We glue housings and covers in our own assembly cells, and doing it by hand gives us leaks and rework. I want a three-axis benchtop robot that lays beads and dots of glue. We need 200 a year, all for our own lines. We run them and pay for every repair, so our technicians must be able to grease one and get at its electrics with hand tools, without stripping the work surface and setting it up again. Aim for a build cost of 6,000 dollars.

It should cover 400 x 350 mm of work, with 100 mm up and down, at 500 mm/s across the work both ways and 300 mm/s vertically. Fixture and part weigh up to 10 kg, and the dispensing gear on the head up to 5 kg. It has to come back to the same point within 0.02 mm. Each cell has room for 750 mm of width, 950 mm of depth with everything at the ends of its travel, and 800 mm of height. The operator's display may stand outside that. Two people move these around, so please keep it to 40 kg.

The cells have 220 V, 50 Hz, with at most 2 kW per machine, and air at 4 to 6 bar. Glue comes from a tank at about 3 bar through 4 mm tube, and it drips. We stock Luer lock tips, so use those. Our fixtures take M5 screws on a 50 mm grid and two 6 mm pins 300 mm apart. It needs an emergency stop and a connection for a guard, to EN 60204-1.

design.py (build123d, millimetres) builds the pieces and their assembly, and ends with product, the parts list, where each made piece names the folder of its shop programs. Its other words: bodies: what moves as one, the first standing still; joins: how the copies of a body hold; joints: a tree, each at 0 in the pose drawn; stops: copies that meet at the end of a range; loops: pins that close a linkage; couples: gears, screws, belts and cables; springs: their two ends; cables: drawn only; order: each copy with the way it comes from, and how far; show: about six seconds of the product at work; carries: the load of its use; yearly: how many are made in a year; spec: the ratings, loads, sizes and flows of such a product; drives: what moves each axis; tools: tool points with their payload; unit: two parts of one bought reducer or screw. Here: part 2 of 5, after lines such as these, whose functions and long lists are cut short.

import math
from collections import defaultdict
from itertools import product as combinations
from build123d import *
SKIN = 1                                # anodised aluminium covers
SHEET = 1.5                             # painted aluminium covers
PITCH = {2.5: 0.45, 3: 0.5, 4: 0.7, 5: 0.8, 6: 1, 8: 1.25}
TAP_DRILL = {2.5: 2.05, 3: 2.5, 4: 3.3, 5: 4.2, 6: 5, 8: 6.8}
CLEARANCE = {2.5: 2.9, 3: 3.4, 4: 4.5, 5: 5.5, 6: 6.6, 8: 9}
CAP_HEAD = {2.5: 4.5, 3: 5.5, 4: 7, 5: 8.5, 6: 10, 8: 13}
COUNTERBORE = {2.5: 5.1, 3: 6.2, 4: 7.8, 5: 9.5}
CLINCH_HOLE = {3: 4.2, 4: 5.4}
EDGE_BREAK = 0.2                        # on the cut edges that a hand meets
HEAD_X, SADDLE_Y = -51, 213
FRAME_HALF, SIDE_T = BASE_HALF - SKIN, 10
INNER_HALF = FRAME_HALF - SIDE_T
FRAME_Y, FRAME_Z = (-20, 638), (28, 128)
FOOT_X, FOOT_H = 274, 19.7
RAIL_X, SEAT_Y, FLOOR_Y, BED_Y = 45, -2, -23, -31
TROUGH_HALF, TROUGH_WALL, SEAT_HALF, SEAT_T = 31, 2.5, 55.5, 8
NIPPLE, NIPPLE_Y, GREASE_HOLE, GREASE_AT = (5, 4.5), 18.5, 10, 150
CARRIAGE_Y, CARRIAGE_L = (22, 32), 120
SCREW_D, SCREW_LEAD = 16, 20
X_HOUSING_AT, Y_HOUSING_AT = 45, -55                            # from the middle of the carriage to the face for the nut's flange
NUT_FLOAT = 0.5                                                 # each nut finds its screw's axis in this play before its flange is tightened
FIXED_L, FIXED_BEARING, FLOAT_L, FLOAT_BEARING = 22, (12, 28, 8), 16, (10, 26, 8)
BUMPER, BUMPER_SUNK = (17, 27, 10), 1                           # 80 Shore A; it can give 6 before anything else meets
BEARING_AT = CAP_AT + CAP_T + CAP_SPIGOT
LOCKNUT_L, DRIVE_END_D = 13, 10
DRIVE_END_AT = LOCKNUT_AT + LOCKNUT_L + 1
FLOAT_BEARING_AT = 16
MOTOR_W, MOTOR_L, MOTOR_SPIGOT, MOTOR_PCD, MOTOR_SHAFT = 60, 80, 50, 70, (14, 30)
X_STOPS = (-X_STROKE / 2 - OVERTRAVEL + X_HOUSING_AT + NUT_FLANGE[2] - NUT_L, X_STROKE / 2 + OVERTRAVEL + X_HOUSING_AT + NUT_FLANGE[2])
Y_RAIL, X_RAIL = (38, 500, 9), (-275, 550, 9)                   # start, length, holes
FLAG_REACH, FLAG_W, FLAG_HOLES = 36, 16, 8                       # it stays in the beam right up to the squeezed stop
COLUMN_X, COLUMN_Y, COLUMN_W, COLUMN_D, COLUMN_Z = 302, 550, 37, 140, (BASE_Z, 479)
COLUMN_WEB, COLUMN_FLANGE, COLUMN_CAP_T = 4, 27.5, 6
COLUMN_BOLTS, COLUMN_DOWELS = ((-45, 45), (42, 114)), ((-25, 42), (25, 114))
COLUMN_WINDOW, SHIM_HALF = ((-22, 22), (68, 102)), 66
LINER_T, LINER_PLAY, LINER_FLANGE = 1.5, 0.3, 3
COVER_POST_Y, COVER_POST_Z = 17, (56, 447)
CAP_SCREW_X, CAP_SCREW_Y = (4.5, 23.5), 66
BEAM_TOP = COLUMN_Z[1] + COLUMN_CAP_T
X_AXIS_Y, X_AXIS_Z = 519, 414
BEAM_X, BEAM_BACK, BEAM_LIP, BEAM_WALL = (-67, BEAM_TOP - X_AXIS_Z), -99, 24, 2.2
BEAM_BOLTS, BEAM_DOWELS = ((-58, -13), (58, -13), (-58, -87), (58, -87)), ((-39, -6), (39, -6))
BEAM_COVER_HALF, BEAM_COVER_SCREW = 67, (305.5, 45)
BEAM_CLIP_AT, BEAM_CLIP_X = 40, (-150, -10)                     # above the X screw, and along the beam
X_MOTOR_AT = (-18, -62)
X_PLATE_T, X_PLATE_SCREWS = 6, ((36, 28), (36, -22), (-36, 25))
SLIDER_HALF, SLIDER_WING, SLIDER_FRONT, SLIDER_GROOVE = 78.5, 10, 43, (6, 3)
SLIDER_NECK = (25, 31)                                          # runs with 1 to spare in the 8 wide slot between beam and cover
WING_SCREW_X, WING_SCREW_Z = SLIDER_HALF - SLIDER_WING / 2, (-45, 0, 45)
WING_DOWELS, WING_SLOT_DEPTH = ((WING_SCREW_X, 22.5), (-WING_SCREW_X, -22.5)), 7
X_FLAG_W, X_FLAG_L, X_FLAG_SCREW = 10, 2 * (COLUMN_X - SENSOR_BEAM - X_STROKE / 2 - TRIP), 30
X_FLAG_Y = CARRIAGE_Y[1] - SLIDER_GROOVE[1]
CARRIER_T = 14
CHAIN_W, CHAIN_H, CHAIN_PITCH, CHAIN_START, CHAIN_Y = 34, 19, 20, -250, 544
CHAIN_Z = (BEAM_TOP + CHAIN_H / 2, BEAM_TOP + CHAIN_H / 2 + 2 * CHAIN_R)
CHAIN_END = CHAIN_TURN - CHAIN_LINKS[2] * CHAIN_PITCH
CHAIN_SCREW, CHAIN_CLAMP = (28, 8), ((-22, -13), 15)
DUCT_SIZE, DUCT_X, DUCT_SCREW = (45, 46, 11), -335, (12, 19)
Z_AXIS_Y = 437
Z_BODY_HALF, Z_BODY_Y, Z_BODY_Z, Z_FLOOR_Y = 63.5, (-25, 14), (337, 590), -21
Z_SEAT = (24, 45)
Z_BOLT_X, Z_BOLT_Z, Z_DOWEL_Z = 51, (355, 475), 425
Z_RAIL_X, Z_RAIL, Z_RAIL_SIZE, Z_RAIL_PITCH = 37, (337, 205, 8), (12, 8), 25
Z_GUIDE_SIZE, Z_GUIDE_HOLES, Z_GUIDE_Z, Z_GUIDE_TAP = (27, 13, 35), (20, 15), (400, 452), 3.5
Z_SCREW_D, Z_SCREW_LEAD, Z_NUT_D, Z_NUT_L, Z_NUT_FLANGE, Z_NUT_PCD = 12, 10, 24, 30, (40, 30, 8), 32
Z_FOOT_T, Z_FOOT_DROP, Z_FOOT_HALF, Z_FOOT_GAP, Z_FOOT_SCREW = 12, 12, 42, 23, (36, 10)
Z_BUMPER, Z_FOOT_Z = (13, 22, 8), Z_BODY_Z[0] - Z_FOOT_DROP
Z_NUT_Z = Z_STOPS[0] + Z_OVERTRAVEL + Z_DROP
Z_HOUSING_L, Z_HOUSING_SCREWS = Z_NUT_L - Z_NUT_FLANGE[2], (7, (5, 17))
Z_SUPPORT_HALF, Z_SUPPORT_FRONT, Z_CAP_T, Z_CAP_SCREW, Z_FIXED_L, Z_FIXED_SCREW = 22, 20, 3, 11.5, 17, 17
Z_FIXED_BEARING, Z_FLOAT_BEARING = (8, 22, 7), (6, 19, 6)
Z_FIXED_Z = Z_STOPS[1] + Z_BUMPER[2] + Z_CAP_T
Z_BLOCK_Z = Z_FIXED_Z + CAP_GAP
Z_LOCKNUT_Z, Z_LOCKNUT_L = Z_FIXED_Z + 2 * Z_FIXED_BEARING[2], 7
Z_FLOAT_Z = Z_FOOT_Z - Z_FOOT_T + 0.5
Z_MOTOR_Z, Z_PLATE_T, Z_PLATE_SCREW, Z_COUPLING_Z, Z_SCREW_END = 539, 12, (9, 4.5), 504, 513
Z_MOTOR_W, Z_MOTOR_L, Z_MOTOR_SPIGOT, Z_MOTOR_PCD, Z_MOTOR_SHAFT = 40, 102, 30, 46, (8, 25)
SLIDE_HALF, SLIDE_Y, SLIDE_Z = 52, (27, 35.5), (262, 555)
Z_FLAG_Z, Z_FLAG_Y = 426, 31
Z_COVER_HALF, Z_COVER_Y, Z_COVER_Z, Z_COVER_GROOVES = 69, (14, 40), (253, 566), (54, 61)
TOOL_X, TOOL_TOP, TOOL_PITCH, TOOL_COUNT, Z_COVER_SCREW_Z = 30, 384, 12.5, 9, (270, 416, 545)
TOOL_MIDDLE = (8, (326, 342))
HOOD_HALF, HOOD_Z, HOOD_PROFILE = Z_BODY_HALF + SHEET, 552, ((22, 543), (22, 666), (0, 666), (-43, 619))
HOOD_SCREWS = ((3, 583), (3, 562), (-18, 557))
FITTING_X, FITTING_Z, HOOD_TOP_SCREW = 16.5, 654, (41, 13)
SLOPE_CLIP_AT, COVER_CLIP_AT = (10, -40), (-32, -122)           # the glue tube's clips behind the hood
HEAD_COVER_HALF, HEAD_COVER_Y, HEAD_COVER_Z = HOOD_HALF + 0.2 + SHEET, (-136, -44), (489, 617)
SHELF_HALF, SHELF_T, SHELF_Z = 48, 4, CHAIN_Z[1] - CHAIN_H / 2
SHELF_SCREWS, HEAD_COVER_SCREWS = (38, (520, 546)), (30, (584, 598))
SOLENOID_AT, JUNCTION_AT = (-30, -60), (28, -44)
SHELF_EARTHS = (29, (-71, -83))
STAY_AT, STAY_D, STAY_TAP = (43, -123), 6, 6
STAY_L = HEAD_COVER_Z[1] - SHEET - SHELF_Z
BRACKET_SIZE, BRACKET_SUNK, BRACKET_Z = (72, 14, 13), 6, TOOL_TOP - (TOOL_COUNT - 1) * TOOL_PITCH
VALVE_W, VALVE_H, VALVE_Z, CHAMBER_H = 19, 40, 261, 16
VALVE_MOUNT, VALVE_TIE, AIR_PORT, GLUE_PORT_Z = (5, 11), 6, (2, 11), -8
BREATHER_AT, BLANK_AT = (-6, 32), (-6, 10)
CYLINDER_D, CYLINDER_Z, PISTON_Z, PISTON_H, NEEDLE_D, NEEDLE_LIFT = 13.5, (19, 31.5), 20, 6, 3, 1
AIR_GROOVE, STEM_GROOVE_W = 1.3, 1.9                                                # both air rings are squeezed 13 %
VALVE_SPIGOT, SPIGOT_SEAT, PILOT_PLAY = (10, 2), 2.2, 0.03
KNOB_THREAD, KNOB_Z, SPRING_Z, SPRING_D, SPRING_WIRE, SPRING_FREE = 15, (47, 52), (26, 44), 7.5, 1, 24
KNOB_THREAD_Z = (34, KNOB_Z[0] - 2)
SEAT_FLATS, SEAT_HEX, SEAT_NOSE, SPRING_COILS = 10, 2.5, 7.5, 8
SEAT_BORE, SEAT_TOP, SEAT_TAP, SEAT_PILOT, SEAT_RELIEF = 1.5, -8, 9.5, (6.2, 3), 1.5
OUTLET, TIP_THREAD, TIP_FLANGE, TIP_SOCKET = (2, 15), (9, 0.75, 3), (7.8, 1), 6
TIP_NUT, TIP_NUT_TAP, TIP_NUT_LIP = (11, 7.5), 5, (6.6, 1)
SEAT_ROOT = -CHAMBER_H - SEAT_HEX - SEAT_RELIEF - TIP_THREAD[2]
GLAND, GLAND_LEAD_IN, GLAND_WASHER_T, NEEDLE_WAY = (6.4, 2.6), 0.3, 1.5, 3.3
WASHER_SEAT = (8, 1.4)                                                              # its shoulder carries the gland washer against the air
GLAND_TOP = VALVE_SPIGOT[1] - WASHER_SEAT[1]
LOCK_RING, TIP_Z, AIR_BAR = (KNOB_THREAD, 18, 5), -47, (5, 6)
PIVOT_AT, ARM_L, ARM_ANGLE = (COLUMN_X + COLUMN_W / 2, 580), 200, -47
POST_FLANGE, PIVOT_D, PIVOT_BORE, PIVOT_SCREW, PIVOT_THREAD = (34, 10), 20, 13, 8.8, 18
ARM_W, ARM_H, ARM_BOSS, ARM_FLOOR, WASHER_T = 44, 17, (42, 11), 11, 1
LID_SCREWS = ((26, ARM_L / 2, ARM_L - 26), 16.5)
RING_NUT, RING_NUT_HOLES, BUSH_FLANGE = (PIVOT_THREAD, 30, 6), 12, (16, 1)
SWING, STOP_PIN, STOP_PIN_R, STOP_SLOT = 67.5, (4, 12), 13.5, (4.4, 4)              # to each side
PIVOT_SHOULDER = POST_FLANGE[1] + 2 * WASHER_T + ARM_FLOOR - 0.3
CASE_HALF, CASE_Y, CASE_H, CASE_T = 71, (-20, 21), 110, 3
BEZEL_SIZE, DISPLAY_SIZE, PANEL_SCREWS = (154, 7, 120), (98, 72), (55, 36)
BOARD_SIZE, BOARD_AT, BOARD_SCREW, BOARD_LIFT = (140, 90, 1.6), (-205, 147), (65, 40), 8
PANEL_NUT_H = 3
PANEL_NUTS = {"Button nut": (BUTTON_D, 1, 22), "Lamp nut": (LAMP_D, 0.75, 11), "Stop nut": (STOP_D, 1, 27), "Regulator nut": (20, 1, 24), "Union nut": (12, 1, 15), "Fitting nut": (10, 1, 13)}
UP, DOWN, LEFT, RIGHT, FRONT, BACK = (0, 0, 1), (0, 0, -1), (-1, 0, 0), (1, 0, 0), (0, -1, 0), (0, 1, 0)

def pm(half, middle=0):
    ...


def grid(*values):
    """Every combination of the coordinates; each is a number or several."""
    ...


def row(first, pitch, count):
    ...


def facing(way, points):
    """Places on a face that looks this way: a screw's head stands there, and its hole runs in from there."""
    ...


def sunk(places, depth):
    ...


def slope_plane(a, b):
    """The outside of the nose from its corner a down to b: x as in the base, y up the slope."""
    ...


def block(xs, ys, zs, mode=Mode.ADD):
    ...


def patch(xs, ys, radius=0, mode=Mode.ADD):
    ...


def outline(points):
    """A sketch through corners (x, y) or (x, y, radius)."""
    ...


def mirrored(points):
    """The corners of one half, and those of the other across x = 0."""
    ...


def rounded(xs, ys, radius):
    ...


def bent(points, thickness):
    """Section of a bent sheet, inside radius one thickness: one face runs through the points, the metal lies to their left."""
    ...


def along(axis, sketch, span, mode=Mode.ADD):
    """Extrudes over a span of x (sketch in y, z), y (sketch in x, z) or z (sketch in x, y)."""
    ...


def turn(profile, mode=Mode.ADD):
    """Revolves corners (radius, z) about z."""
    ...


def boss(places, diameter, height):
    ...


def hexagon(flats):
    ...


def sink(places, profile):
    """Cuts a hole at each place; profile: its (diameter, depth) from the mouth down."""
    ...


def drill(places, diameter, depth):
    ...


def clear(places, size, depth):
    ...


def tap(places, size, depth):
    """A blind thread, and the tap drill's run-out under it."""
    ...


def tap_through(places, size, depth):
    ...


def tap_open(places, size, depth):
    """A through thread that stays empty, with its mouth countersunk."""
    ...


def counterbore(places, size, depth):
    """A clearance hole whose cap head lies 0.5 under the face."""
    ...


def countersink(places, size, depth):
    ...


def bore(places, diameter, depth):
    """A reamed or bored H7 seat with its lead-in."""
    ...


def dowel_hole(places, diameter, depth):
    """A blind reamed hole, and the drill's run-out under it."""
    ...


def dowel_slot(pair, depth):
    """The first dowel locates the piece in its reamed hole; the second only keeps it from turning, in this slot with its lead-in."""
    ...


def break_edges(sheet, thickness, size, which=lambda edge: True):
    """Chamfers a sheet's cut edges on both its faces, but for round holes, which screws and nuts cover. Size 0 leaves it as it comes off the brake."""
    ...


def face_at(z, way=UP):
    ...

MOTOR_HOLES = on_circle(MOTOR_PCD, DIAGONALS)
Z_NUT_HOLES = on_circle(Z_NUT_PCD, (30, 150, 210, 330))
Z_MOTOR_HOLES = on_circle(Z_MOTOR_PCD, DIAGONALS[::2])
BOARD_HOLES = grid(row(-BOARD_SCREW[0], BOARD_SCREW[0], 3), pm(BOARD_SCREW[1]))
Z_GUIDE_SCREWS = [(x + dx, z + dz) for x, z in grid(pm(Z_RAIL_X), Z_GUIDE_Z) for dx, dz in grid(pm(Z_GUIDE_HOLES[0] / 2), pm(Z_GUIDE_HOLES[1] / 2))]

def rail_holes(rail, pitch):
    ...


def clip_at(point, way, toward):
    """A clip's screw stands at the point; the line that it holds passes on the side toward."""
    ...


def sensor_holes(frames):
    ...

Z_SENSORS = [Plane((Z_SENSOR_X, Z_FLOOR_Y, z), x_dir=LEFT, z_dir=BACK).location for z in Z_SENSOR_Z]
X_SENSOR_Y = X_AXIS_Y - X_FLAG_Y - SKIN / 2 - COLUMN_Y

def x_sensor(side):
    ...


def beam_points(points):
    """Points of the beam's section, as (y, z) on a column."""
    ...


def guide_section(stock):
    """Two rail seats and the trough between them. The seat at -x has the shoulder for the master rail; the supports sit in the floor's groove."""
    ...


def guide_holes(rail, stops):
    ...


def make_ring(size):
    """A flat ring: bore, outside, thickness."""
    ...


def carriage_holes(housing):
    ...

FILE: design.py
# ======== Columns and beam

def column_section(side):
    """An open channel; its lips back the cover. x = 0 is the inner face."""
    half, lip = COLUMN_D / 2, COLUMN_D / 2 - SKIN - 0.2
    corners = [(0, half, 0.5), (COLUMN_FLANGE, half), (COLUMN_FLANGE, lip), (33, lip), (33, lip - 2.5), (COLUMN_FLANGE, lip - 2.5), (COLUMN_FLANGE, half - 8), (19.5, half - 8),
               (18, half - 3), (10, half - 3), (8.5, half - 8), (COLUMN_WEB, half - 8)]
    return outline([(side * x, y, *r) for x, y, *r in corners] + [(side * x, -y, *r) for x, y, *r in reversed(corners)])


def column_frame(side):
    return Pos(side * COLUMN_X, COLUMN_Y)


GLUE_UNION = clip_at((-BEAM_COVER_SCREW[0], COLUMN_Y + COLUMN_D / 2, X_AXIS_Z + BEAM_CLIP_AT), BACK, DOWN)
BEAM_CLIPS = [clip_at((BEAM_CLIP_AT, BEAM_BACK, x), FRONT, LEFT) for x in BEAM_CLIP_X]


def beam_dowel_seats(side):
    return facing((-side, 0, 0), [(0, y, z) for y, z in beam_points(BEAM_DOWELS)])


def make_column(side):
    """Cables climb inside both; the right one also houses the X belt."""
    inward, web = (-side, 0, 0), sorted((0, side * COLUMN_WEB))

    def on_web(points):
        return facing(inward, [(0, y, z) for y, z in points])

    with BuildPart() as column:
        along("z", column_section(side), COLUMN_Z)
        chamfer(column.edges().group_by(Axis.Z)[0], EDGE_BREAK)
        along("x", rounded(*COLUMN_WINDOW, 8), web, Mode.SUBTRACT)
        clear(on_web(grid(*COLUMN_BOLTS)), 8, COLUMN_WEB)
        bore(on_web(COLUMN_DOWELS), 6, COLUMN_WEB)
        clear(on_web(beam_points(BEAM_BOLTS)), 6, COLUMN_WEB)
        bore(beam_dowel_seats(side)[:1], 4, COLUMN_WEB)
        dowel_slot(beam_dowel_seats(side), COLUMN_WEB)
        tap_through(on_web(grid(pm(COVER_POST_Y), COVER_POST_Z)), 4, COLUMN_WEB)
        drill(on_web(beam_points(grid(pm(RAIL_X), SEAT_Y + NIPPLE_Y))), GREASE_HOLE, COLUMN_WEB)                     # a grease gun reaches the X blocks here
        tap_through(sensor_holes([x_sensor(side)]), 3, 10)
        along("x", rounded(pm(3.5, X_SENSOR_Y + 6), (X_AXIS_Z - 38, X_AXIS_Z - 16), 3.4), web, Mode.SUBTRACT)       # the sensor's lead
        tap(facing(UP, grid([side * x for x in CAP_SCREW_X], pm(CAP_SCREW_Y), COLUMN_Z[1])), 3, 7.5)
        tap(facing(FRONT, grid(side * (BEAM_COVER_SCREW[0] - COLUMN_X), -COLUMN_D / 2, pm(BEAM_COVER_SCREW[1], X_AXIS_Z))), 3, 6)
        if side > 0:
            (y, z), half = beam_points([X_MOTOR_AT])[0], MOTOR_W / 2 + 1
            drill(on_web(beam_points([(0, 0)])), 24, COLUMN_WEB)
            window = mirrored([(half, half, 3.5), (half, -half, 3.5), (16, -half, 1), (16, -half - 9, 3.5)])
            along("x", outline([(y + a, z + b, r) for a, b, r in window]), web, Mode.SUBTRACT)
            tap_through(on_web([(y - b, z + a) for a, b in X_PLATE_SCREWS]), 4, COLUMN_WEB)
        else:
            tap([column_frame(side).inverse() * GLUE_UNION], 3, 6)
    return column.part


def make_column_shim():
    """Stands the column off the deck's side wall. The pair is faced to suit the measured frame and beam."""
    thickness = COLUMN_X - FRAME_HALF
    with BuildPart() as shim:
        along("x", rounded(pm(SHIM_HALF), FRAME_Z, 2), (0, thickness))
        along("x", rounded(*COLUMN_WINDOW, 8), (0, thickness), Mode.SUBTRACT)
        clear(facing(LEFT, grid(0, *COLUMN_BOLTS)), 8, thickness)
        clear(facing(LEFT, [(0, y, z) for y, z in COLUMN_DOWELS]), 6, thickness)
    return shim.part


def make_window_liner():
    """Covers the cut edges of column, shim and side plate where the cables pass. x = 0 lies on the column's web."""
    (ys, zs), length = COLUMN_WINDOW, COLUMN_X + COLUMN_WEB - INNER_HALF + 1

    def window(margin):
        return rounded((ys[0] - margin, ys[1] + margin), (zs[0] - margin, zs[1] + margin), 8 + margin)

    with BuildPart() as liner:
        along("x", window(LINER_FLANGE), (0, LINER_T))
        along("x", window(-LINER_PLAY), (-length, 0))
        along("x", window(-LINER_PLAY - LINER_T), (-length, LINER_T), Mode.SUBTRACT)
    return liner.part


def make_column_cover(edge_break=EDGE_BREAK):
    """Its bottom flange closes the column from below."""
    half, edge, (low, top), relief = COLUMN_D / 2, COLUMN_FLANGE + 0.3, COLUMN_Z, 2 * SKIN + 0.5
    with BuildPart() as cover:
        along("z", bent([(edge, -half), (COLUMN_W, -half), (COLUMN_W, half), (edge, half)], SKIN), (low + relief, top - 0.3))
        along("y", bent([(COLUMN_WEB + 1, low), (COLUMN_W, low), (COLUMN_W, low + 2 * relief)], SKIN), pm(half - 9))
        clear(facing(RIGHT, grid(COLUMN_W, pm(COVER_POST_Y), COVER_POST_Z)), 4, SKIN)
        break_edges(cover, SKIN, edge_break)
    return cover.part


def make_column_cap(side):
    """The right one carries the screen's post; the head's cables leave through the left one."""
    with BuildPart() as cap:
        along("z", rounded((0, side * COLUMN_W), pm(COLUMN_D / 2), 2), (0, COLUMN_CAP_T))
        clear(facing(UP, grid([side * x for x in CAP_SCREW_X], pm(CAP_SCREW_Y), COLUMN_CAP_T)), 3, COLUMN_CAP_T)
        if side > 0:
            x, y = PIVOT_AT[0] - COLUMN_X, PIVOT_AT[1] - COLUMN_Y
            drill(facing(UP, [(x, y, COLUMN_CAP_T)]), PIVOT_BORE, COLUMN_CAP_T)
            clear(facing(UP, grid(pm(PIVOT_SCREW, x), pm(PIVOT_SCREW, y), COLUMN_CAP_T)), 4, COLUMN_CAP_T)
        else:
            along("z", rounded((-27, -5), pm(14.5), 3.5), (0, COLUMN_CAP_T), Mode.SUBTRACT)
            tap_through(facing(UP, grid(DUCT_X + DUCT_SCREW[0] + COLUMN_X, pm(DUCT_SCREW[1]), COLUMN_CAP_T)), 3, COLUMN_CAP_T)
    return cap.part


def make_cable_cover():
    """Turns the cables from the left column toward the chain."""
    length, width, height = DUCT_SIZE
    with BuildPart() as cover:
        along("z", rounded((0, length), pm(width / 2), 2), (0, height))
        along("z", rounded((3, length + 10), pm(15), 4.5), (0, height - 1.5), Mode.SUBTRACT)
        clear(facing(UP, grid(DUCT_SCREW[0], pm(DUCT_SCREW[1]), height)), 3, height)
    return cover.part


def beam_section(stock=0):
    """A closed box behind the guide; two lips roof the rails, and four screw ports take the columns' bolts."""
    (low, top), lip, front = BEAM_X, -BEAM_X[0], SEAT_Y - 2
    (_, front_port), (port_x, rear_port) = BEAM_BOLTS[0], BEAM_BOLTS[-1]
    with BuildSketch() as section:
        add(outline([(low, BEAM_LIP), (low, BEAM_BACK, 2), (top, BEAM_BACK, 2), (top, -8, 1), (lip, -8), (lip, BEAM_LIP), (lip - 3, BEAM_LIP), (lip - 3, front), (3 - lip, front), (3 - lip, BEAM_LIP)]))
        with BuildSketch(mode=Mode.SUBTRACT):
            patch((low + BEAM_WALL, lip - BEAM_WALL), (BEAM_BACK + BEAM_WALL, front - BEAM_WALL))
            patch((0, top - BEAM_WALL), (BEAM_BACK + BEAM_WALL, -8 - BEAM_WALL))
            patch(pm(SEAT_HALF - 1), (SEAT_Y - 1, front - BEAM_WALL))
            patch((top - 4, top), pm(12, X_AXIS_Y - CHAIN_Y), mode=Mode.SUBTRACT)          # a rib for the chain's screws
            patch(pm(4, BEAM_CLIP_AT), (BEAM_BACK, BEAM_BACK + 4), mode=Mode.SUBTRACT)      # and one for the glue tube's clips
            for side, wall in zip((-1, 1), BEAM_X):
                patch((side * (SEAT_HALF - 1), wall), (front_port, front), mode=Mode.SUBTRACT)      # the front ports are one with seat and wall
            patch((low, -port_x), pm(2, rear_port), mode=Mode.SUBTRACT)                             # each rear port has a rib to its nearest wall
            patch(pm(2, port_x), (BEAM_BACK, rear_port), mode=Mode.SUBTRACT)
            with Locations(*BEAM_BOLTS):
                Circle(5.5, mode=Mode.SUBTRACT)
        add(guide_section(stock))
        with Locations(*BEAM_BOLTS):
            Circle(TAP_DRILL[6] / 2, mode=Mode.SUBTRACT)
    return section.sketch


def make_beam():
    with BuildPart() as beam:
        along("z", beam_section(), pm(COLUMN_X))
        guide_holes(X_RAIL, X_STOPS)
        for side in (-1, 1):
            tap(facing((0, 0, side), [(x, y, side * COLUMN_X) for x, y in BEAM_BOLTS]), 6, 14)
            bore(facing((0, 0, side), [(x, y, side * COLUMN_X) for x, y in BEAM_DOWELS]), 4, 8)
        tap_through(facing(RIGHT, grid(BEAM_X[1], pm(CHAIN_SCREW[1], X_AXIS_Y - CHAIN_Y), CHAIN_START - CHAIN_SCREW[0])), 4, 4)
        tap_through(BEAM_CLIPS, 3, 4)
        drill(facing(FRONT, [(0, BEAM_BACK, GREASE_AT)]), GREASE_HOLE, FLOOR_Y - BEAM_BACK)        # a needle nozzle reaches the X nut here
    return beam.part


def make_beam_cover(edge_break=EDGE_BREAK):
    """Four ears hold it on the columns' front faces."""
    half, (screw_x, screw_z) = BEAM_COVER_HALF, BEAM_COVER_SCREW
    lip = X_AXIS_Y - SLIDER_NECK[1] - 1 - (COLUMN_Y - COLUMN_D / 2)
    with BuildPart() as cover:
        along("x", bent([(lip, half), (-SKIN, half), (-SKIN, -half), (lip, -half)], SKIN), pm(COLUMN_X - 1))
        for side, z in grid((-1, 1), pm(screw_z)):
            along("y", rounded((side * (COLUMN_X - 10), side * (screw_x + 4)), pm(4, z), 2), (-SKIN, 0))
        clear(facing(FRONT, grid(pm(screw_x), -SKIN, pm(screw_z))), 3, SKIN)
        break_edges(cover, SKIN, edge_break)
    return cover.part


def make_x_motor_plate():
    """Its slots let the motor slide to tension the belt."""
    with BuildPart() as plate:
        along("z", outline([(42, -30, 3), (42, 35, 3), (-42, 35, 3), (-42, 18, 3), (-30, 18, 4.5), (-30, -30, 1)]), (0, X_PLATE_T))
        bore(face_at(0, DOWN), MOTOR_SPIGOT, X_PLATE_T)
        tap_through(facing(DOWN, [(x, y, 0) for x, y in MOTOR_HOLES]), 4, X_PLATE_T)
        for x, y in X_PLATE_SCREWS:
            with BuildSketch(), Locations((x, y)):
                SlotCenterToCenter(2.5, 4.6, rotation=90)
            extrude(amount=X_PLATE_T, mode=Mode.SUBTRACT)
    return plate.part


def slider_section(stock=0):
    wing, (back, front), (groove, depth) = SLIDER_HALF - SLIDER_WING, CARRIAGE_Y, SLIDER_GROOVE
    behind = [(wing - 5.5, back - stock), (wing - 5.5, SLIDER_NECK[0]), (wing - 0.5, SLIDER_NECK[0]), (wing - 0.5, back - stock), (SLIDER_HALF, back - stock)]
    ahead = [(wing, SLIDER_FRONT + stock), (wing, SLIDER_NECK[1], 1), (wing - 3.5, SLIDER_NECK[1]), (wing - 3.5, front), (groove, front), (groove, front - depth)]
    return outline(mirrored([*behind, (SLIDER_HALF, SLIDER_FRONT + stock), *ahead]))


def make_x_slider():
    """Its wings pass over and under the beam cover."""
    with BuildPart() as slider:
        along("z", slider_section(), pm(CARRIAGE_L / 2))
        carriage_holes(X_HOUSING_AT)
        tap(facing(BACK, grid(pm(WING_SCREW_X), SLIDER_FRONT, WING_SCREW_Z)), 4, 8)
        dowel_hole(facing(BACK, [(x, SLIDER_FRONT, z) for x, z in WING_DOWELS]), 4, 6)
        tap_through(facing(BACK, grid(0, X_FLAG_Y, pm(X_FLAG_SCREW))), 3, X_FLAG_Y - CARRIAGE_Y[0])
    return slider.part


def make_x_flag():
    with BuildPart() as flag:
        along("y", rounded(pm(X_FLAG_W / 2), pm(X_FLAG_L / 2), 1), (0, SKIN))
        clear(facing(BACK, grid(0, SKIN, pm(X_FLAG_SCREW))), 3, SKIN)
    return flag.part


WING_DOWEL_SEATS = facing(FRONT, [(x, 0, z) for x, z in WING_DOWELS])


def make_head_carrier():
    """Joins the slider's wings in front of the beam cover, and carries the Z body."""
    with BuildPart() as plate:
        along("y", rounded(pm(SLIDER_HALF), pm(Z_BODY_HALF), 1), (0, CARRIER_T))
        along("y", rounded(pm(63), pm(42), 9), (3, CARRIER_T), Mode.SUBTRACT)
        counterbore(facing(BACK, grid(pm(WING_SCREW_X), CARRIER_T, WING_SCREW_Z)), 4, CARRIER_T)
        bore(WING_DOWEL_SEATS[:1], 4, CARRIER_T)
        dowel_slot(WING_DOWEL_SEATS, WING_SLOT_DEPTH)
        tap(facing(BACK, grid([z - X_AXIS_Z for z in Z_BOLT_Z], CARRIER_T, pm(Z_BOLT_X))), 5, 9.5)
        dowel_hole(facing(BACK, grid(Z_DOWEL_Z - X_AXIS_Z, CARRIER_T, pm(Z_BOLT_X))), 4, 8)
    return plate.part


# ======== Head

def z_body_section(stock=0):
    """A trough for screw and motor, two rail seats, and an open channel at each side for bolts, sensors and leads."""
    (back, seat), (inner, outer), groove, wall = Z_BODY_Y, Z_SEAT, Z_SUPPORT_HALF + 0.05 - stock, Z_BODY_HALF - 4
    half = [(Z_BODY_HALF, back, 1), (Z_BODY_HALF, -11), (Z_BODY_HALF - 1, -10), (Z_BODY_HALF, -9), (Z_BODY_HALF, seat - 2), (wall, seat - 2), (wall, Z_FLOOR_Y), (27, Z_FLOOR_Y),
            (27, seat - 8), (outer, seat - 8), (outer, seat + stock), (inner, seat + stock), (inner, Z_FLOOR_Y + 1), (groove, Z_FLOOR_Y + 1), (groove, Z_FLOOR_Y + stock)]
    with BuildSketch() as section:
        add(outline(mirrored(half)))
        patch((-outer, -(Z_RAIL_X + Z_RAIL_SIZE[0] / 2 - stock)), (seat, seat + 1.7))
    return section.sketch


Z_BACK_SCREWS = (facing(FRONT, grid(pm(Z_FIXED_SCREW), Z_BODY_Y[0], Z_BLOCK_Z + Z_FIXED_L / 2)),
                 facing(FRONT, grid(pm(Z_PLATE_SCREW[0]), Z_BODY_Y[0], Z_MOTOR_Z - Z_PLATE_T + Z_PLATE_SCREW[1])))
Z_DOWEL_SEATS = facing(FRONT, grid(pm(Z_BOLT_X), Z_BODY_Y[0], Z_DOWEL_Z))


def hood_screws(half):
    return [place for side in (-1, 1) for place in facing((side, 0, 0), [(side * half, y, z) for y, z in HOOD_SCREWS])]


def make_z_body():
    back = Z_FLOOR_Y - Z_BODY_Y[0]
    with BuildPart() as body:
        along("z", z_body_section(), Z_BODY_Z)
        tap_through(facing(BACK, grid(pm(Z_RAIL_X), Z_BODY_Y[1], rail_holes(Z_RAIL, Z_RAIL_PITCH))), 3, 8)
        clear(facing(FRONT, grid(pm(Z_BOLT_X), Z_BODY_Y[0], Z_BOLT_Z)), 5, back)
        bore(Z_DOWEL_SEATS[:1], 4, back)
        dowel_slot(Z_DOWEL_SEATS, back)
        countersink(Z_BACK_SCREWS[0] + Z_BACK_SCREWS[1], 4, back)
        tap_through(facing(FRONT, grid(pm(SHELF_SCREWS[0]), Z_BODY_Y[0], SHELF_SCREWS[1])), 4, back)
        tap_through(sensor_holes(Z_SENSORS), 3, back)
        tap_through(hood_screws(Z_BODY_HALF), 3, 4)
        tap(facing(DOWN, grid(pm(Z_FOOT_SCREW[0]), Z_FOOT_SCREW[1], Z_BODY_Z[0])), 4, 10)
    return body.part


def make_z_foot():
    """Hangs under the trough on two pads, and holds the 626 bearing and the lower bumper."""
    with BuildPart() as foot:
        along("z", outline(mirrored([(Z_FOOT_HALF, Z_BODY_Y[1] + 2, 3), (Z_FOOT_HALF, 2, 3), (18, -16, 5)])), (-Z_FOOT_T, Z_FOOT_DROP))
        block(pm(Z_FOOT_GAP), pm(Z_FOOT_HALF), (0, Z_FOOT_DROP), Mode.SUBTRACT)
        drill(face_at(0), Z_BUMPER[0], Z_FOOT_T)
        drill(face_at(0), Z_BUMPER[1] + 0.2, BUMPER_SUNK)
        bore(face_at(-Z_FOOT_T, DOWN), Z_FLOAT_BEARING[1], 7.5)
        screw_places = facing(DOWN, grid(pm(Z_FOOT_SCREW[0]), Z_FOOT_SCREW[1], -Z_FOOT_T))
        drill(screw_places, COUNTERBORE[4], Z_FOOT_DROP)
        counterbore(sunk(screw_places, Z_FOOT_DROP), 4, Z_FOOT_T)
    return foot.part


def make_z_fixed_block():
    """Holds the pair of 708 bearings."""
    with BuildPart() as support:
        along("z", rounded(pm(Z_SUPPORT_HALF), (Z_FLOOR_Y, Z_SUPPORT_FRONT), 0.5), (0, Z_FIXED_L))
        drill(face_at(0, DOWN), 18, Z_FIXED_L)
        bore(face_at(0, DOWN), Z_FIXED_BEARING[1], Z_LOCKNUT_Z - Z_BLOCK_Z)
        tap(facing(DOWN, grid(pm(Z_CAP_SCREW), pm(Z_CAP_SCREW), 0)), 3, 6)
        tap(facing(FRONT, grid(pm(Z_FIXED_SCREW), Z_FLOOR_Y, Z_FIXED_L / 2)), 4, 9.5)
    return support.part


def make_z_bearing_cap():
    with BuildPart() as cap:
        along("z", rounded(pm(18), pm(18), 3), (0, Z_CAP_T))
        drill(face_at(0, DOWN), 16, Z_CAP_T)
        countersink(facing(DOWN, grid(pm(Z_CAP_SCREW), pm(Z_CAP_SCREW), 0)), 3, Z_CAP_T)
    return cap.part


def make_z_motor_plate():
    with BuildPart() as plate:
        along("z", rounded(pm(Z_SUPPORT_HALF), (Z_FLOOR_Y, Z_SUPPORT_FRONT), 0.5), (-Z_PLATE_T, 0))
        drill(face_at(0), 22, Z_PLATE_T)
        bore(face_at(0), Z_MOTOR_SPIGOT, 3)
        tap_through(facing(UP, [(x, y, 0) for x, y in Z_MOTOR_HOLES]), 4, Z_PLATE_T)
        tap(facing(FRONT, grid(pm(Z_PLATE_SCREW[0]), Z_FLOOR_Y, Z_PLATE_SCREW[1] - Z_PLATE_T)), 4, 9.5)
    return plate.part


def make_z_nut_housing():
    with BuildPart() as housing:
        along("z", rounded(pm(21), (-16, SLIDE_Y[0]), 1), (0, Z_HOUSING_L))
        bore(face_at(Z_HOUSING_L), Z_NUT_D + NUT_FLOAT, Z_HOUSING_L)
        tap(facing(UP, [(x, y, Z_HOUSING_L) for x, y in Z_NUT_HOLES]), 4, 9.5)
        tap(facing(BACK, grid(pm(Z_HOUSING_SCREWS[0]), SLIDE_Y[0], Z_HOUSING_SCREWS[1])), 4, 10)
    return housing.part


SLIDE_SCREWS = (facing(BACK, [(x, SLIDE_Y[1], z) for x, z in Z_GUIDE_SCREWS]),
                facing(BACK, grid(pm(Z_HOUSING_SCREWS[0]), SLIDE_Y[1], [Z_NUT_Z + z for z in Z_HOUSING_SCREWS[1]])))


def make_slide_plate():
    """Rides on the four Z blocks, behind the Z cover."""
    (low, top), neck, thickness = SLIDE_Z, TOOL_X + 8, SLIDE_Y[1] - SLIDE_Y[0]
    start, end = Z_GUIDE_Z[0] - 16, Z_GUIDE_Z[1] + 16
    with BuildPart() as plate:
        along("y", outline(mirrored([(neck, low, 4), (neck, start - 14, 10), (SLIDE_HALF, start, 4), (SLIDE_HALF, end, 4), (neck, end + 14, 10), (neck, top, 4)])), SLIDE_Y)
        for span in ((low + 16, Z_NUT_Z - 8), (Z_NUT_Z + 32, top - 20)):
            along("y", rounded(pm(19), span, 8), SLIDE_Y, Mode.SUBTRACT)
        for places, size in zip(SLIDE_SCREWS, (3, 4)):
            counterbore(places, size, thickness)
        tap_through(facing(BACK, grid(pm(TOOL_X), SLIDE_Y[1], Z_COVER_SCREW_Z)), 4, thickness)
        tap(facing(RIGHT, grid(SLIDE_HALF, Z_FLAG_Y, pm(FLAG_HOLES, Z_FLAG_Z))), 4, 8.5)
    return plate.part


def z_cover_section():
    (back, front), half = Z_COVER_Y, Z_COVER_HALF
    grooves = [corner for x in Z_COVER_GROOVES for corner in ((x - 1.8, front), (x - 1, front - 1), (x + 1, front - 1), (x + 1.8, front))]
    side = [(half, front, 3), (half, front - 7), (half - 0.7, front - 8), (half, front - 9), (half, back)]
    return outline(mirrored([*grooves, *side, (half - 2.5, back), (half - 2.5, front - 3, 1), (TOOL_X + 12, front - 3), (TOOL_X + 9, SLIDE_Y[1])]))


def make_z_cover():
    thickness = Z_COVER_Y[1] - SLIDE_Y[1]
    with BuildPart() as cover:
        along("z", z_cover_section(), Z_COVER_Z)
        chamfer(cover.edges().filter_by(Plane.XY), EDGE_BREAK)
        countersink(facing(BACK, grid(pm(TOOL_X), Z_COVER_Y[1], Z_COVER_SCREW_Z)), 4, thickness)
        tool_holes = grid(pm(TOOL_X), Z_COVER_Y[1], row(TOOL_TOP, -TOOL_PITCH, TOOL_COUNT)) + grid(pm(TOOL_MIDDLE[0]), Z_COVER_Y[1], TOOL_MIDDLE[1])
        tap_open(facing(BACK, tool_holes), 4, thickness)
    return cover.part


HOOD_TOP_SCREWS = facing(UP, grid(pm(HOOD_TOP_SCREW[0]), HOOD_TOP_SCREW[1], HOOD_PROFILE[1][1]))      # the hood's earth stud, and a clip for its lead
SLOPE_CLIP = slope_plane(*HOOD_PROFILE[2:]).location * Pos(*SLOPE_CLIP_AT)
COVER_CLIP = clip_at((*COVER_CLIP_AT, HEAD_COVER_Z[1]), UP, RIGHT)


def make_hood():
    """Covers the Z motor. Sides, top and slope are folded back from the front."""
    (front, _), (_, top), ridge, eaves = HOOD_PROFILE
    root, flat = front - 4 * SHEET, top - 2 * SHEET - 0.5
    with BuildPart() as hood:
        along("x", bent(HOOD_PROFILE, SHEET), pm(HOOD_HALF - 2 * SHEET - 0.2))
        along("z", bent([(HOOD_HALF, root), (HOOD_HALF, front), (-HOOD_HALF, front), (-HOOD_HALF, root)], SHEET), (HOOD_Z, flat))
        wall = outline([(root, HOOD_Z), (root, top), (*ridge, 2 * SHEET), eaves, (eaves[0], HEAD_COVER_Z[1] - 45), (Z_BODY_Y[0], HEAD_COVER_Z[1] - 45), (Z_BODY_Y[0], HOOD_Z)])
        for side in (-1, 1):
            along("x", wall, sorted((side * Z_BODY_HALF, side * HOOD_HALF)))
        clear(hood_screws(HOOD_HALF), 3, SHEET)
        drill(facing(BACK, grid(pm(FITTING_X), front, FITTING_Z)), 10.3, SHEET)
        clear(HOOD_TOP_SCREWS[:1], 4, SHEET)
        clear([HOOD_TOP_SCREWS[1], SLOPE_CLIP], 3, SHEET)
    return hood.part

def make_head_cover():
    """The chain's lower run passes under both sides, and its loop comes in from the right."""
    half, (back, front), (low, top) = HEAD_COVER_HALF, HEAD_COVER_Y, HEAD_COVER_Z
    root, chain = top - 4 * SHEET, Z_AXIS_Y - CHAIN_Y + CHAIN_W / 2 + 4
    skirt = [(front, root), (front, top - 2 * SHEET - 0.5), (-12, top - 2 * SHEET - 0.5), (-12, 564), (Z_BODY_Y[0] - 1, 564), (Z_BODY_Y[0] - 1, low - 6), (chain + 4, low - 6), (chain + 4, low), (chain, low)]
    with BuildPart() as cover:
        along("x", bent([(front, top), (back, top), (back, low)], SHEET), pm(half - 2 * SHEET - 0.2))
        along("y", bent([(half, root), (half, top), (-half, top), (-half, root)], SHEET), (back + 2 * SHEET + 0.5, front - 2))
        for side, opening in ((1, BEAM_TOP + CHAIN_H + 3), (-1, CHAIN_Z[1] + CHAIN_H / 2 + 4)):
            along("x", outline([*skirt, (chain, opening, 3), (back, opening), (back, root)]), sorted((side * half, side * (half - SHEET))))
        clear(facing(FRONT, grid(pm(HEAD_COVER_SCREWS[0]), back, HEAD_COVER_SCREWS[1])), 3, SHEET)
        clear([COVER_CLIP, Pos(*STAY_AT, top)], 3, SHEET)
    return cover.part


def make_cover_stay():
    """Props the head cover's top on the shelf."""
    with BuildPart() as stay:
        boss(face_at(0), STAY_D, STAY_L)
        tap(face_at(0, DOWN) + face_at(STAY_L), 3, STAY_TAP)
    return stay.part


SHELF_CHAIN_SCREWS = grid(HEAD_X - CHAIN_END + CHAIN_SCREW[0], pm(CHAIN_SCREW[1], Z_AXIS_Y - CHAIN_Y), SHELF_Z)
SOLENOID_SCREWS = grid(SOLENOID_AT[0], pm(20, SOLENOID_AT[1]), SHELF_Z) + grid(pm(15, JUNCTION_AT[0]), JUNCTION_AT[1], SHELF_Z)


def make_chain_shelf():
    """Carries the chain's moving end, the solenoid and the head cover."""
    front, back = Z_BODY_Y[0], HEAD_COVER_Y[0] + SHEET + SHELF_T
    with BuildPart() as shelf:
        along("x", bent([(front, SHELF_SCREWS[1][0] - 8), (front, SHELF_Z), (back, SHELF_Z), (back, HEAD_COVER_SCREWS[1][1] + 7)], SHELF_T), pm(SHELF_HALF))
        block((-SHELF_HALF, HEAD_X - CHAIN_END), (back - SHELF_T, Z_AXIS_Y - CHAIN_Y + CHAIN_W / 2 + 3), (SHELF_Z - SHELF_T, SHELF_Z + 13), Mode.SUBTRACT)      # the chain's bend comes in here
        clear(facing(BACK, grid(pm(SHELF_SCREWS[0]), front, SHELF_SCREWS[1])), 4, SHELF_T)
        tap_through(facing(BACK, grid(pm(HEAD_COVER_SCREWS[0]), back, HEAD_COVER_SCREWS[1])), 3, SHELF_T)
        tap_through(facing(UP, SHELF_CHAIN_SCREWS + grid(*SHELF_EARTHS, SHELF_Z)), 4, SHELF_T)
        clear([Pos(*STAY_AT, SHELF_Z)], 3, SHELF_T)
        tap_through(facing(UP, SOLENOID_SCREWS), 3, SHELF_T)
    return shelf.part


# ======== Valve

def make_valve_bracket():
    """The valve is keyed in its groove. y = 0 lies on the Z cover, z = 0 at its two screws."""
    width, depth, height = BRACKET_SIZE
    mount = VALVE_Z + VALVE_MOUNT[1] - BRACKET_Z
    with BuildPart() as bracket:
        along("y", outline(mirrored([(width / 2, height / 2, 1), (width / 2, -height / 2, 1), (21, -height / 2, 5), (12, mount - 6, 2)])), (0, depth))
        block(pm(VALVE_W / 2 + 0.05), (depth - 1, depth), pm(30), Mode.SUBTRACT)
        sink(facing(BACK, grid(pm(TOOL_X), depth, 0)), [(COUNTERBORE[4], 0), (COUNTERBORE[4], BRACKET_SUNK), (CLEARANCE[4], BRACKET_SUNK), (CLEARANCE[4], depth)])
        counterbore(facing(FRONT, grid(pm(VALVE_MOUNT[0]), 0, mount)), 3, depth)
    return bracket.part


VALVE_TIES = [(VALVE_TIE, -VALVE_TIE), (-VALVE_TIE, VALVE_TIE)]


def valve_front(at):
    return Plane((at[0], -VALVE_W / 2, at[1]), x_dir=RIGHT, z_dir=FRONT).location


def make_valve_body():
    """The air cylinder. Air comes in under the piston, and the room above it breathes through the front."""
    half = VALVE_W / 2
    with BuildPart() as body:
        along("z", rounded(pm(half), pm(half), 1), (0, VALVE_H))
        floor, mouth, gallery = VALVE_H - CYLINDER_Z[0], VALVE_H - CYLINDER_Z[1], VALVE_H - AIR_PORT[1] + 3
        sink(face_at(VALVE_H), [(KNOB_THREAD, 0), (KNOB_THREAD, mouth), (KNOB_THREAD - 1, mouth), (KNOB_THREAD - 1, mouth + 1.6), (CYLINDER_D, mouth + 2.1), (CYLINDER_D, floor),
                                (6.2, floor), (6.2, gallery), (NEEDLE_D + 0.05, gallery), (NEEDLE_D + 0.05, VALVE_H)])
        bore(face_at(0, DOWN), VALVE_SPIGOT[0], SPIGOT_SEAT)                # centres the chamber on the needle's guide
        drill(face_at(SPIGOT_SEAT, DOWN), NEEDLE_D + 2 * AIR_GROOVE, STEM_GROOVE_W)
        tap_through([valve_front(AIR_PORT)], 5, half - 1.5)
        sink([valve_front(BREATHER_AT)], [(3, 0), (3, 4), (TAP_DRILL[3], 4), (TAP_DRILL[3], 7)])
        tap([valve_front(BLANK_AT)], 3, 6)                                  # a spare fixing, blanked by a screw
        tap(facing(BACK, grid(pm(VALVE_MOUNT[0]), half, VALVE_MOUNT[1])), 3, 5.5)
        tap(facing(DOWN, [(x, y, 0) for x, y in VALVE_TIES]), 2.5, 6)
    return body.part


def make_valve_chamber():
    """Glue comes in from the left, between the gland above and the seat below. Its spigot enters the body, and its lower bore takes the seat's pilot."""
    half, (spigot, top), room = VALVE_W / 2, VALVE_SPIGOT, SEAT_TAP + 2 * PITCH[6]
    with BuildPart() as chamber:
        along("z", rounded(pm(half), pm(half), 1), (-CHAMBER_H, 0))
        boss(face_at(0), spigot - PILOT_PLAY, top)
        sink(face_at(-CHAMBER_H, DOWN), [(6, 0), (6, SEAT_TAP), (TAP_DRILL[6], SEAT_TAP), (TAP_DRILL[6], room), (NEEDLE_WAY, room), (NEEDLE_WAY, CHAMBER_H)])
        bore(face_at(-CHAMBER_H, DOWN), *SEAT_PILOT)
        drill(face_at(top), *WASHER_SEAT)
        sink(face_at(GLAND_TOP), [(GLAND[0] + 2 * GLAND_LEAD_IN, 0), (GLAND[0], GLAND_LEAD_IN), GLAND])
        sink(facing(LEFT, [(-half, 0, GLUE_PORT_Z)]), [(5, 0), (5, 4.5), (TAP_DRILL[5], 4.5), (TAP_DRILL[5], half)])
        counterbore(facing(DOWN, [(x, y, -CHAMBER_H) for x, y in VALVE_TIES]), 2.5, CHAMBER_H)
    return chamber.part


def make_valve_seat():
    """Screws into the chamber, M6, with an O-ring in its relief and a pilot under that. Its nose is an ISO 80369-7 Luer cone, 6 %, behind a thread for the tip's nut."""
    face, pilot, thread = -CHAMBER_H, (SEAT_PILOT[0] - PILOT_PLAY) / 2, TIP_THREAD[0] / 2
    upper, lower, end = face + SEAT_PILOT[1], face - SEAT_HEX - SEAT_RELIEF, SEAT_ROOT - SEAT_NOSE
    with BuildPart() as seat:
        turn([(0, SEAT_TOP), (2.4, SEAT_TOP), (3, SEAT_TOP - 0.6), (3, upper), (2.3, upper), (2.3, upper - SEAT_RELIEF), (3, upper - SEAT_RELIEF), (pilot, upper - SEAT_RELIEF - 0.4), (pilot, face),
              (thread - 0.55, face), (thread - 0.55, lower), (thread, lower), (thread, SEAT_ROOT + 0.4), (thread - 0.4, SEAT_ROOT), (2 + 0.03 * SEAT_NOSE, SEAT_ROOT), (2, end), (0, end)])
        along("z", hexagon(SEAT_FLATS), (face - SEAT_HEX, face))
        drill(face_at(SEAT_TOP), SEAT_BORE, SEAT_TOP - end)
        drill(face_at(end, DOWN), *OUTLET)
    return seat.part


def make_tip_nut():
    """M9 x 0.75; its lip draws the flange of a Luer tip onto the cone."""
    (outside, height), (size, pitch, _), (hole, lip) = TIP_NUT, TIP_THREAD, TIP_NUT_LIP
    with BuildPart() as nut:
        add(make_ring((hole, outside, height)))
        sink(face_at(height), [(size, 0), (size, TIP_NUT_TAP), (size - pitch, TIP_NUT_TAP), (size - pitch, height - lip)])
    return nut.part


def make_valve_needle(stock=0):
    """Its 60 degree point is ground, and lapped into the seat; its top screws into the piston, M3."""
    radius, slope = NEEDLE_D / 2, math.tan(math.radians(30))
    tip, top = SEAT_TOP - (SEAT_BORE / 2 - 0.3) / slope - stock, PISTON_Z + 5
    with BuildPart() as needle:
        turn([(0, tip), (0.3, tip), (radius, tip + (radius - 0.3) / slope), (radius, top - 0.4), (radius - 0.4, top), (0, top)])
    return needle.part


def make_valve_piston():
    radius, groove, middle = CYLINDER_D / 2 - 0.05, CYLINDER_D / 2 - AIR_GROOVE, PISTON_H / 2
    with BuildPart() as piston:
        turn([(0, 0), (radius - 0.4, 0), (radius, 0.4), (radius, middle - 1), (groove, middle - 1), (groove, middle + 1), (radius, middle + 1), (radius, PISTON_H), (2.6, PISTON_H),
              (2.6, PISTON_H + 4), (0, PISTON_H + 4)])
        tap(face_at(0, DOWN), NEEDLE_D, 5)
    return piston.part


def make_stroke_knob():
    """M15 x 1. Its skirt stops the piston, and so sets the needle's lift from 0 to 2."""
    skirt, (neck, top), (start, end), thread = PISTON_Z + PISTON_H + NEEDLE_LIFT, KNOB_Z, KNOB_THREAD_Z, KNOB_THREAD / 2
    with BuildPart() as knob:
        turn([(4, skirt), (5.4, skirt), (5.4, start), (thread - 0.7, start), (thread, start + 0.7), (thread, end), (thread - 0.8, end), (thread - 0.8, neck),
              (8, neck), (8, top - 0.5), (7.5, top), (0, top), (0, SPRING_Z[1]), (4, SPRING_Z[1])])
    return knob.part


# ======== Screen

STOP_PIN_OUT = WASHER_T + STOP_SLOT[1] - 0.5
STOP_PINS = pm(STOP_PIN_R)


def make_pivot_post():
    """A hollow pin for the screen's cable; a ring nut on its M18 x 1 end takes up the end play."""
    (flange, height), journal, shoulder, thread = POST_FLANGE, PIVOT_D / 2 - 0.03, PIVOT_SHOULDER, PIVOT_THREAD / 2
    with BuildPart() as post:
        turn([(PIVOT_BORE / 2, 0), (flange / 2, 0), (flange / 2, height), (journal, height), (journal, shoulder - 0.4), (journal - 0.4, shoulder), (thread - 0.7, shoulder), (thread - 0.7, shoulder + 1.5),
              (thread, shoulder + 1.5), (thread, shoulder + 6.5), (thread - 0.7, shoulder + 7.2), (PIVOT_BORE / 2, shoulder + 7.2)])
        tap(facing(DOWN, grid(pm(PIVOT_SCREW), pm(PIVOT_SCREW), 0)), 4, 6.2)
        drill(face_at(0, DOWN), BUSH_FLANGE[0] + 0.2, BUSH_FLANGE[1] + 0.1)
        bore(facing(UP, grid(STOP_PINS, 0, height)), STOP_PIN[0] + 0.05, STOP_PIN[1] - STOP_PIN_OUT)
    return post.part


LOCK_SCREWS = [Pos(x, 0, STOP_SLOT[1] + 3) * Rot(0, 0, 200) * Rot(0, 90, 0) * Pos(0, 0, ARM_BOSS[0] / 2) for x in (0, ARM_L)]


def arm_outline():
    return rounded((-ARM_W / 2, ARM_L + ARM_W / 2), pm(ARM_W / 2), 12)


def stop_slots():
    """The two stop pins of each post run in arcs under its boss, so that the cable is never wound up."""
    end = SWING - math.degrees((STOP_SLOT[0] - STOP_PIN[0]) / 2 / STOP_PIN_R)
    with BuildSketch() as slots, Locations(*grid((0, ARM_L), 0)), PolarLocations(0, 2):
        SlotArc(Edge.make_circle(STOP_PIN_R, start_angle=-end, end_angle=end), STOP_SLOT[0])
    return slots.sketch


def make_screen_arm():
    top = ARM_BOSS[1] + ARM_H
    with BuildPart() as arm:
        along("z", arm_outline(), (ARM_BOSS[1], top))
        boss(facing(UP, grid((0, ARM_L), 0, 0)), *ARM_BOSS)
        block((0, ARM_L), pm(11), (ARM_BOSS[1] + 3, top), Mode.SUBTRACT)
        drill(facing(UP, grid((0, ARM_L), 0, top)), POST_FLANGE[0] + 2, top - ARM_FLOOR)
        bore(facing(DOWN, grid((0, ARM_L), 0, 0)), PIVOT_D, ARM_FLOOR)
        tap(facing(UP, grid(LID_SCREWS[0], pm(LID_SCREWS[1]), top)), 3, 6)
        tap_through(LOCK_SCREWS, 4, 12)
        along("z", stop_slots(), (0, STOP_SLOT[1]), Mode.SUBTRACT)
    return arm.part


def make_arm_lid(edge_break=EDGE_BREAK):
    with BuildPart() as lid:
        along("z", arm_outline(), (0, SHEET))
        clear(facing(UP, grid(LID_SCREWS[0], pm(LID_SCREWS[1]), SHEET)), 3, SHEET)
        break_edges(lid, SHEET, edge_break)
    return lid.part


def make_screen_case():
    """A tray behind the touch panel; it hangs from the outer post."""
    (front, back), corner = CASE_Y, 2 * CASE_T + 0.2
    with BuildPart() as case:
        along("x", bent([(front, -CASE_H), (back, -CASE_H), (back, 0), (front, 0)], CASE_T), pm(CASE_HALF - corner))
        along("z", bent([(CASE_HALF, front), (CASE_HALF, back), (-CASE_HALF, back), (-CASE_HALF, front)], CASE_T), (corner - CASE_H, -corner))
        for side, z in ((1, 0), (-1, CASE_T - CASE_H)):
            block(pm(CASE_HALF - CASE_T - 0.5), (front, back - corner - 1), (z - CASE_T, z))
            block((side * CASE_HALF, side * (CASE_HALF - CASE_T)), (front, back - corner - 1), (-CASE_H, 0))
        drill(face_at(0), PIVOT_BORE, CASE_T)
        clear(facing(UP, grid(pm(PIVOT_SCREW), pm(PIVOT_SCREW), 0)), 4, CASE_T)
        clear(facing(BACK, grid(pm(PANEL_SCREWS[0]), back, pm(PANEL_SCREWS[1], -CASE_H / 2))), 3, CASE_T)
    return case.part


def make_interface_board():
    """Spreads the 24 V, gathers sensors and buttons for the PLC, and switches brake and valve."""
    with BuildPart() as board:
        along("z", rounded(pm(BOARD_SIZE[0] / 2), pm(BOARD_SIZE[1] / 2), 0), (0, BOARD_SIZE[2]))
        drill(facing(UP, [(x, y, BOARD_SIZE[2]) for x, y in BOARD_HOLES]), 3.2, BOARD_SIZE[2])
    return board.part


def make_bumper():
    return make_ring(BUMPER)


def make_z_bumper():
    return make_ring(Z_BUMPER)


def make_thrust_washer():
    return make_ring((PIVOT_D + 0.3, POST_FLANGE[0], WASHER_T))


def make_friction_washer():
    """The lower washer; the stop pins key it to the post."""
    with BuildPart() as washer:
        add(make_thrust_washer())
        drill(facing(UP, grid(STOP_PINS, 0, WASHER_T)), STOP_PIN[0] + 0.4, WASHER_T)
    return washer.part


def make_ring_nut():
    """M18 x 1, turned from above with a pin wrench."""
    with BuildPart() as nut:
        add(make_ring(RING_NUT))
        drill(facing(UP, grid(pm(RING_NUT_HOLES), 0, RING_NUT[2])), 3, RING_NUT[2])
    return nut.part


def make_lock_ring():
    """M15 x 1; it locks the stroke knob against the valve body."""
    return make_ring(LOCK_RING)


def make_gland_washer():
    """Parts the glue's O-ring from the air's. Shut in between the chamber's shoulder and the body, it closes the groove of each."""
    return make_ring((NEEDLE_D + 0.1, WASHER_SEAT[0] - 0.1, GLAND_WASHER_T))


def make_valve_spring():
    return make_ring((SPRING_D - 2 * SPRING_WIRE, SPRING_D, SPRING_Z[1] - SPRING_Z[0]))


# ======== Bought parts, by their outside sizes

def socket(z, flats, depth):
    along("z", hexagon(flats), (z - depth, z), Mode.SUBTRACT)


def make_screw(standard, size, length):
    radius, key = size / 2, {2.5: 2, 3: 2.5, 4: 3, 5: 4, 6: 5, 8: 6}[size]
    shank = [(0, -length), (0.77 * radius, -length), (radius, 0.12 * size - length)]
    with BuildPart() as screw:
        if standard == "ISO4762":
            head = CAP_HEAD[size] / 2
            turn([*shank, (radius, 0), (head, 0), (head, 0.9 * size), (head - 0.08 * size, size), (0, size)])
            socket(size, key, 0.55 * size)
        elif standard == "ISO7380":
            turn([*shank, (radius, 0), (0.95 * size, 0), (0.95 * size, 0.08 * size), (0.78 * size, 0.33 * size), (0.45 * size, 0.55 * size), (0, 0.55 * size)])
            socket(0.55 * size, 0.8 * key, 0.33 * size)
        elif standard == "ISO10642":
            turn([*shank, (radius, -0.62 * size), (1.12 * size, 0), (0, 0)])
            socket(0, 0.8 * key, 0.44 * size)
        else:
            turn([*shank, (radius, 0), (0, 0)])
            socket(0, radius, 0.45 * size)
    return screw.part


def make_dowel(diameter, length):
    radius, end = diameter / 2, diameter / 10
    with BuildPart() as dowel:
        turn([(0, 0), (radius - end, 0), (radius, end), (radius, length - end), (radius - end, length), (0, length)])
    return dowel.part


def make_hex_nut(size, flats, height):
    with BuildPart() as nut:
        along("z", hexagon(flats), (0, height))
        drill(face_at(height), size, height)
    return nut.part


def make_panel_nut(name):
    size, _, flats = PANEL_NUTS[name]
    return make_hex_nut(size, flats, PANEL_NUT_H)


def make_clinch_nut():
    with BuildPart() as nut:
        turn([(2, -0.9), (CLINCH_HOLE[4] / 2, -0.9), (CLINCH_HOLE[4] / 2, 0), (3.95, 0), (3.95, 2), (2, 2)])
    return nut.part


def make_o_ring(inside, cord):
    with BuildPart() as ring:
        Torus((inside + cord) / 2, cord / 2)
    return ring.part


def make_foot():
    with BuildPart() as foot:
        turn([(0, 0), (13, 0, 2), (17, FOOT_H, 1.5), (4, FOOT_H), (4, FOOT_H + 24), (0, FOOT_H + 24)])
    return foot.part


COVER_POST_L = COLUMN_W - SKIN - COLUMN_WEB


def make_cover_post():
    with BuildPart() as post:
        along("z", hexagon(7), (0, COVER_POST_L))
        boss(face_at(0, DOWN), 4, COLUMN_WEB - 0.2)
        drill(face_at(COVER_POST_L), 4, 9)
    return post.part


def bearing_split(size):
    return round(size[0] + 0.32 * (size[1] - size[0]), 1)


def make_inner_ring(size):
    hole, outer, width = size[0] / 2, bearing_split(size) / 2, size[2]
    with BuildPart() as ring:
        turn([(hole, 0), (outer, 0), (outer, 0.3 * width), (outer - 0.6, width / 2), (outer, 0.7 * width), (outer, width), (hole, width)])
    return ring.part


def make_outer_ring(size):
    """With its balls, which run in the inner ring's race, and its seals, which lie 0.3 under its faces."""
    inner, land, outer, width = bearing_split(size) / 2 + 0.05, size[1] / 2 - 0.16 * (size[1] - size[0]), size[1] / 2, size[2]
    with BuildPart() as ring:
        turn([(inner, 0.3), (land, 0.3), (land, 0), (outer, 0), (outer, width), (land, width), (land, width - 0.3), (inner, width - 0.3),
              (inner, 0.7 * width), (inner - 0.6, width / 2), (inner, 0.3 * width)])
    return ring.part


def make_rail(rail, size, pitch, screw, head_depth):
    """y = 0 lies on the seat. The balls run in the groove of each flank."""
    width, height = size
    with BuildPart() as bar:
        flank = [(width / 2, 0), (width / 2, 0.45 * height), (width / 2 - 1, 0.55 * height), (width / 2 - 1, 0.7 * height), (width / 2, 0.8 * height), (width / 2, height)]
        along("z", outline(mirrored(flank)), (0, rail[1]))
        sink(facing(BACK, grid(0, height, [z - rail[0] for z in rail_holes(rail, pitch)])),
             [(CAP_HEAD[screw] + 0.5, 0), (CAP_HEAD[screw] + 0.5, head_depth), (screw + 0.5, head_depth), (screw + 0.5, height)])
    return bar.part


def make_guide_block(size, rail, holes, screw, depth, nipple=None):
    (width, height, length), (half, top), play = size, (rail[0] / 2, rail[1]), 0.05
    under = 0.36 * top
    groove = [(half + play, under), (half + play, 0.45 * top + play), (half - 1 + play, 0.55 * top + play), (half - 1 + play, 0.7 * top - play), (half + play, 0.8 * top - play), (half + play, top + play)]
    with BuildPart() as guide:
        along("z", outline(mirrored([(width / 2, height), (width / 2, under), *groove])), pm(length / 2))
        for end in (-1, 1):
            block(pm(width), (height - 0.6, height), (end * 0.35 * length, end * length), Mode.SUBTRACT)      # end caps and wipers
        drill(facing(BACK, grid(pm(holes[0] / 2), height, pm(holes[1] / 2))), screw, depth)
        if nipple:
            boss(facing(UP, [(0, NIPPLE_Y, length / 2)]), *nipple)
    return guide.part


def make_ball_screw(stops, end):
    """16 x 20, with the journals of a 6000 bearing and a 7001 pair, and a flat on its drive end."""
    float_end, fixed = stops[0] - FLOAT_BEARING_AT, stops[1]
    clip = float_end - FLOAT_BEARING[2]
    with BuildPart() as screw:
        turn([(0, clip - 4), (4.5, clip - 4), (5, clip - 3.5), (5, clip - 1.1), (4.8, clip - 1.1), (4.8, clip), (5, clip), (5, float_end), (7, float_end), (7, float_end + 2), (SCREW_D / 2, float_end + 2),
              (SCREW_D / 2, fixed + BEARING_AT), (6, fixed + BEARING_AT), (6, fixed + DRIVE_END_AT), (DRIVE_END_D / 2, fixed + DRIVE_END_AT), (DRIVE_END_D / 2, end - 0.5), (DRIVE_END_D / 2 - 0.5, end), (0, end)])
        block((DRIVE_END_D / 2 - 0.5, DRIVE_END_D), pm(5), (fixed + DRIVE_END_AT + 1, end), Mode.SUBTRACT)
    return screw.part


def make_z_ball_screw():
    """12 x 10, with the journals of a 626 bearing and a 708 pair."""
    clip, shoulder, thread_end = Z_FLOAT_Z, Z_FLOAT_Z + Z_FLOAT_BEARING[2], Z_LOCKNUT_Z + Z_LOCKNUT_L + 1
    with BuildPart() as screw:
        turn([(0, clip - 3), (2.6, clip - 3), (3, clip - 2.6), (3, clip - 0.8), (2.85, clip - 0.8), (2.85, clip), (3, clip), (3, shoulder), (4.5, shoulder), (4.5, shoulder + 1.5), (Z_SCREW_D / 2, shoulder + 1.5),
              (Z_SCREW_D / 2, Z_FIXED_Z), (4, Z_FIXED_Z), (4, thread_end), (3, thread_end), (3, Z_SCREW_END - 0.4), (2.6, Z_SCREW_END), (0, Z_SCREW_END)])
    return screw.part
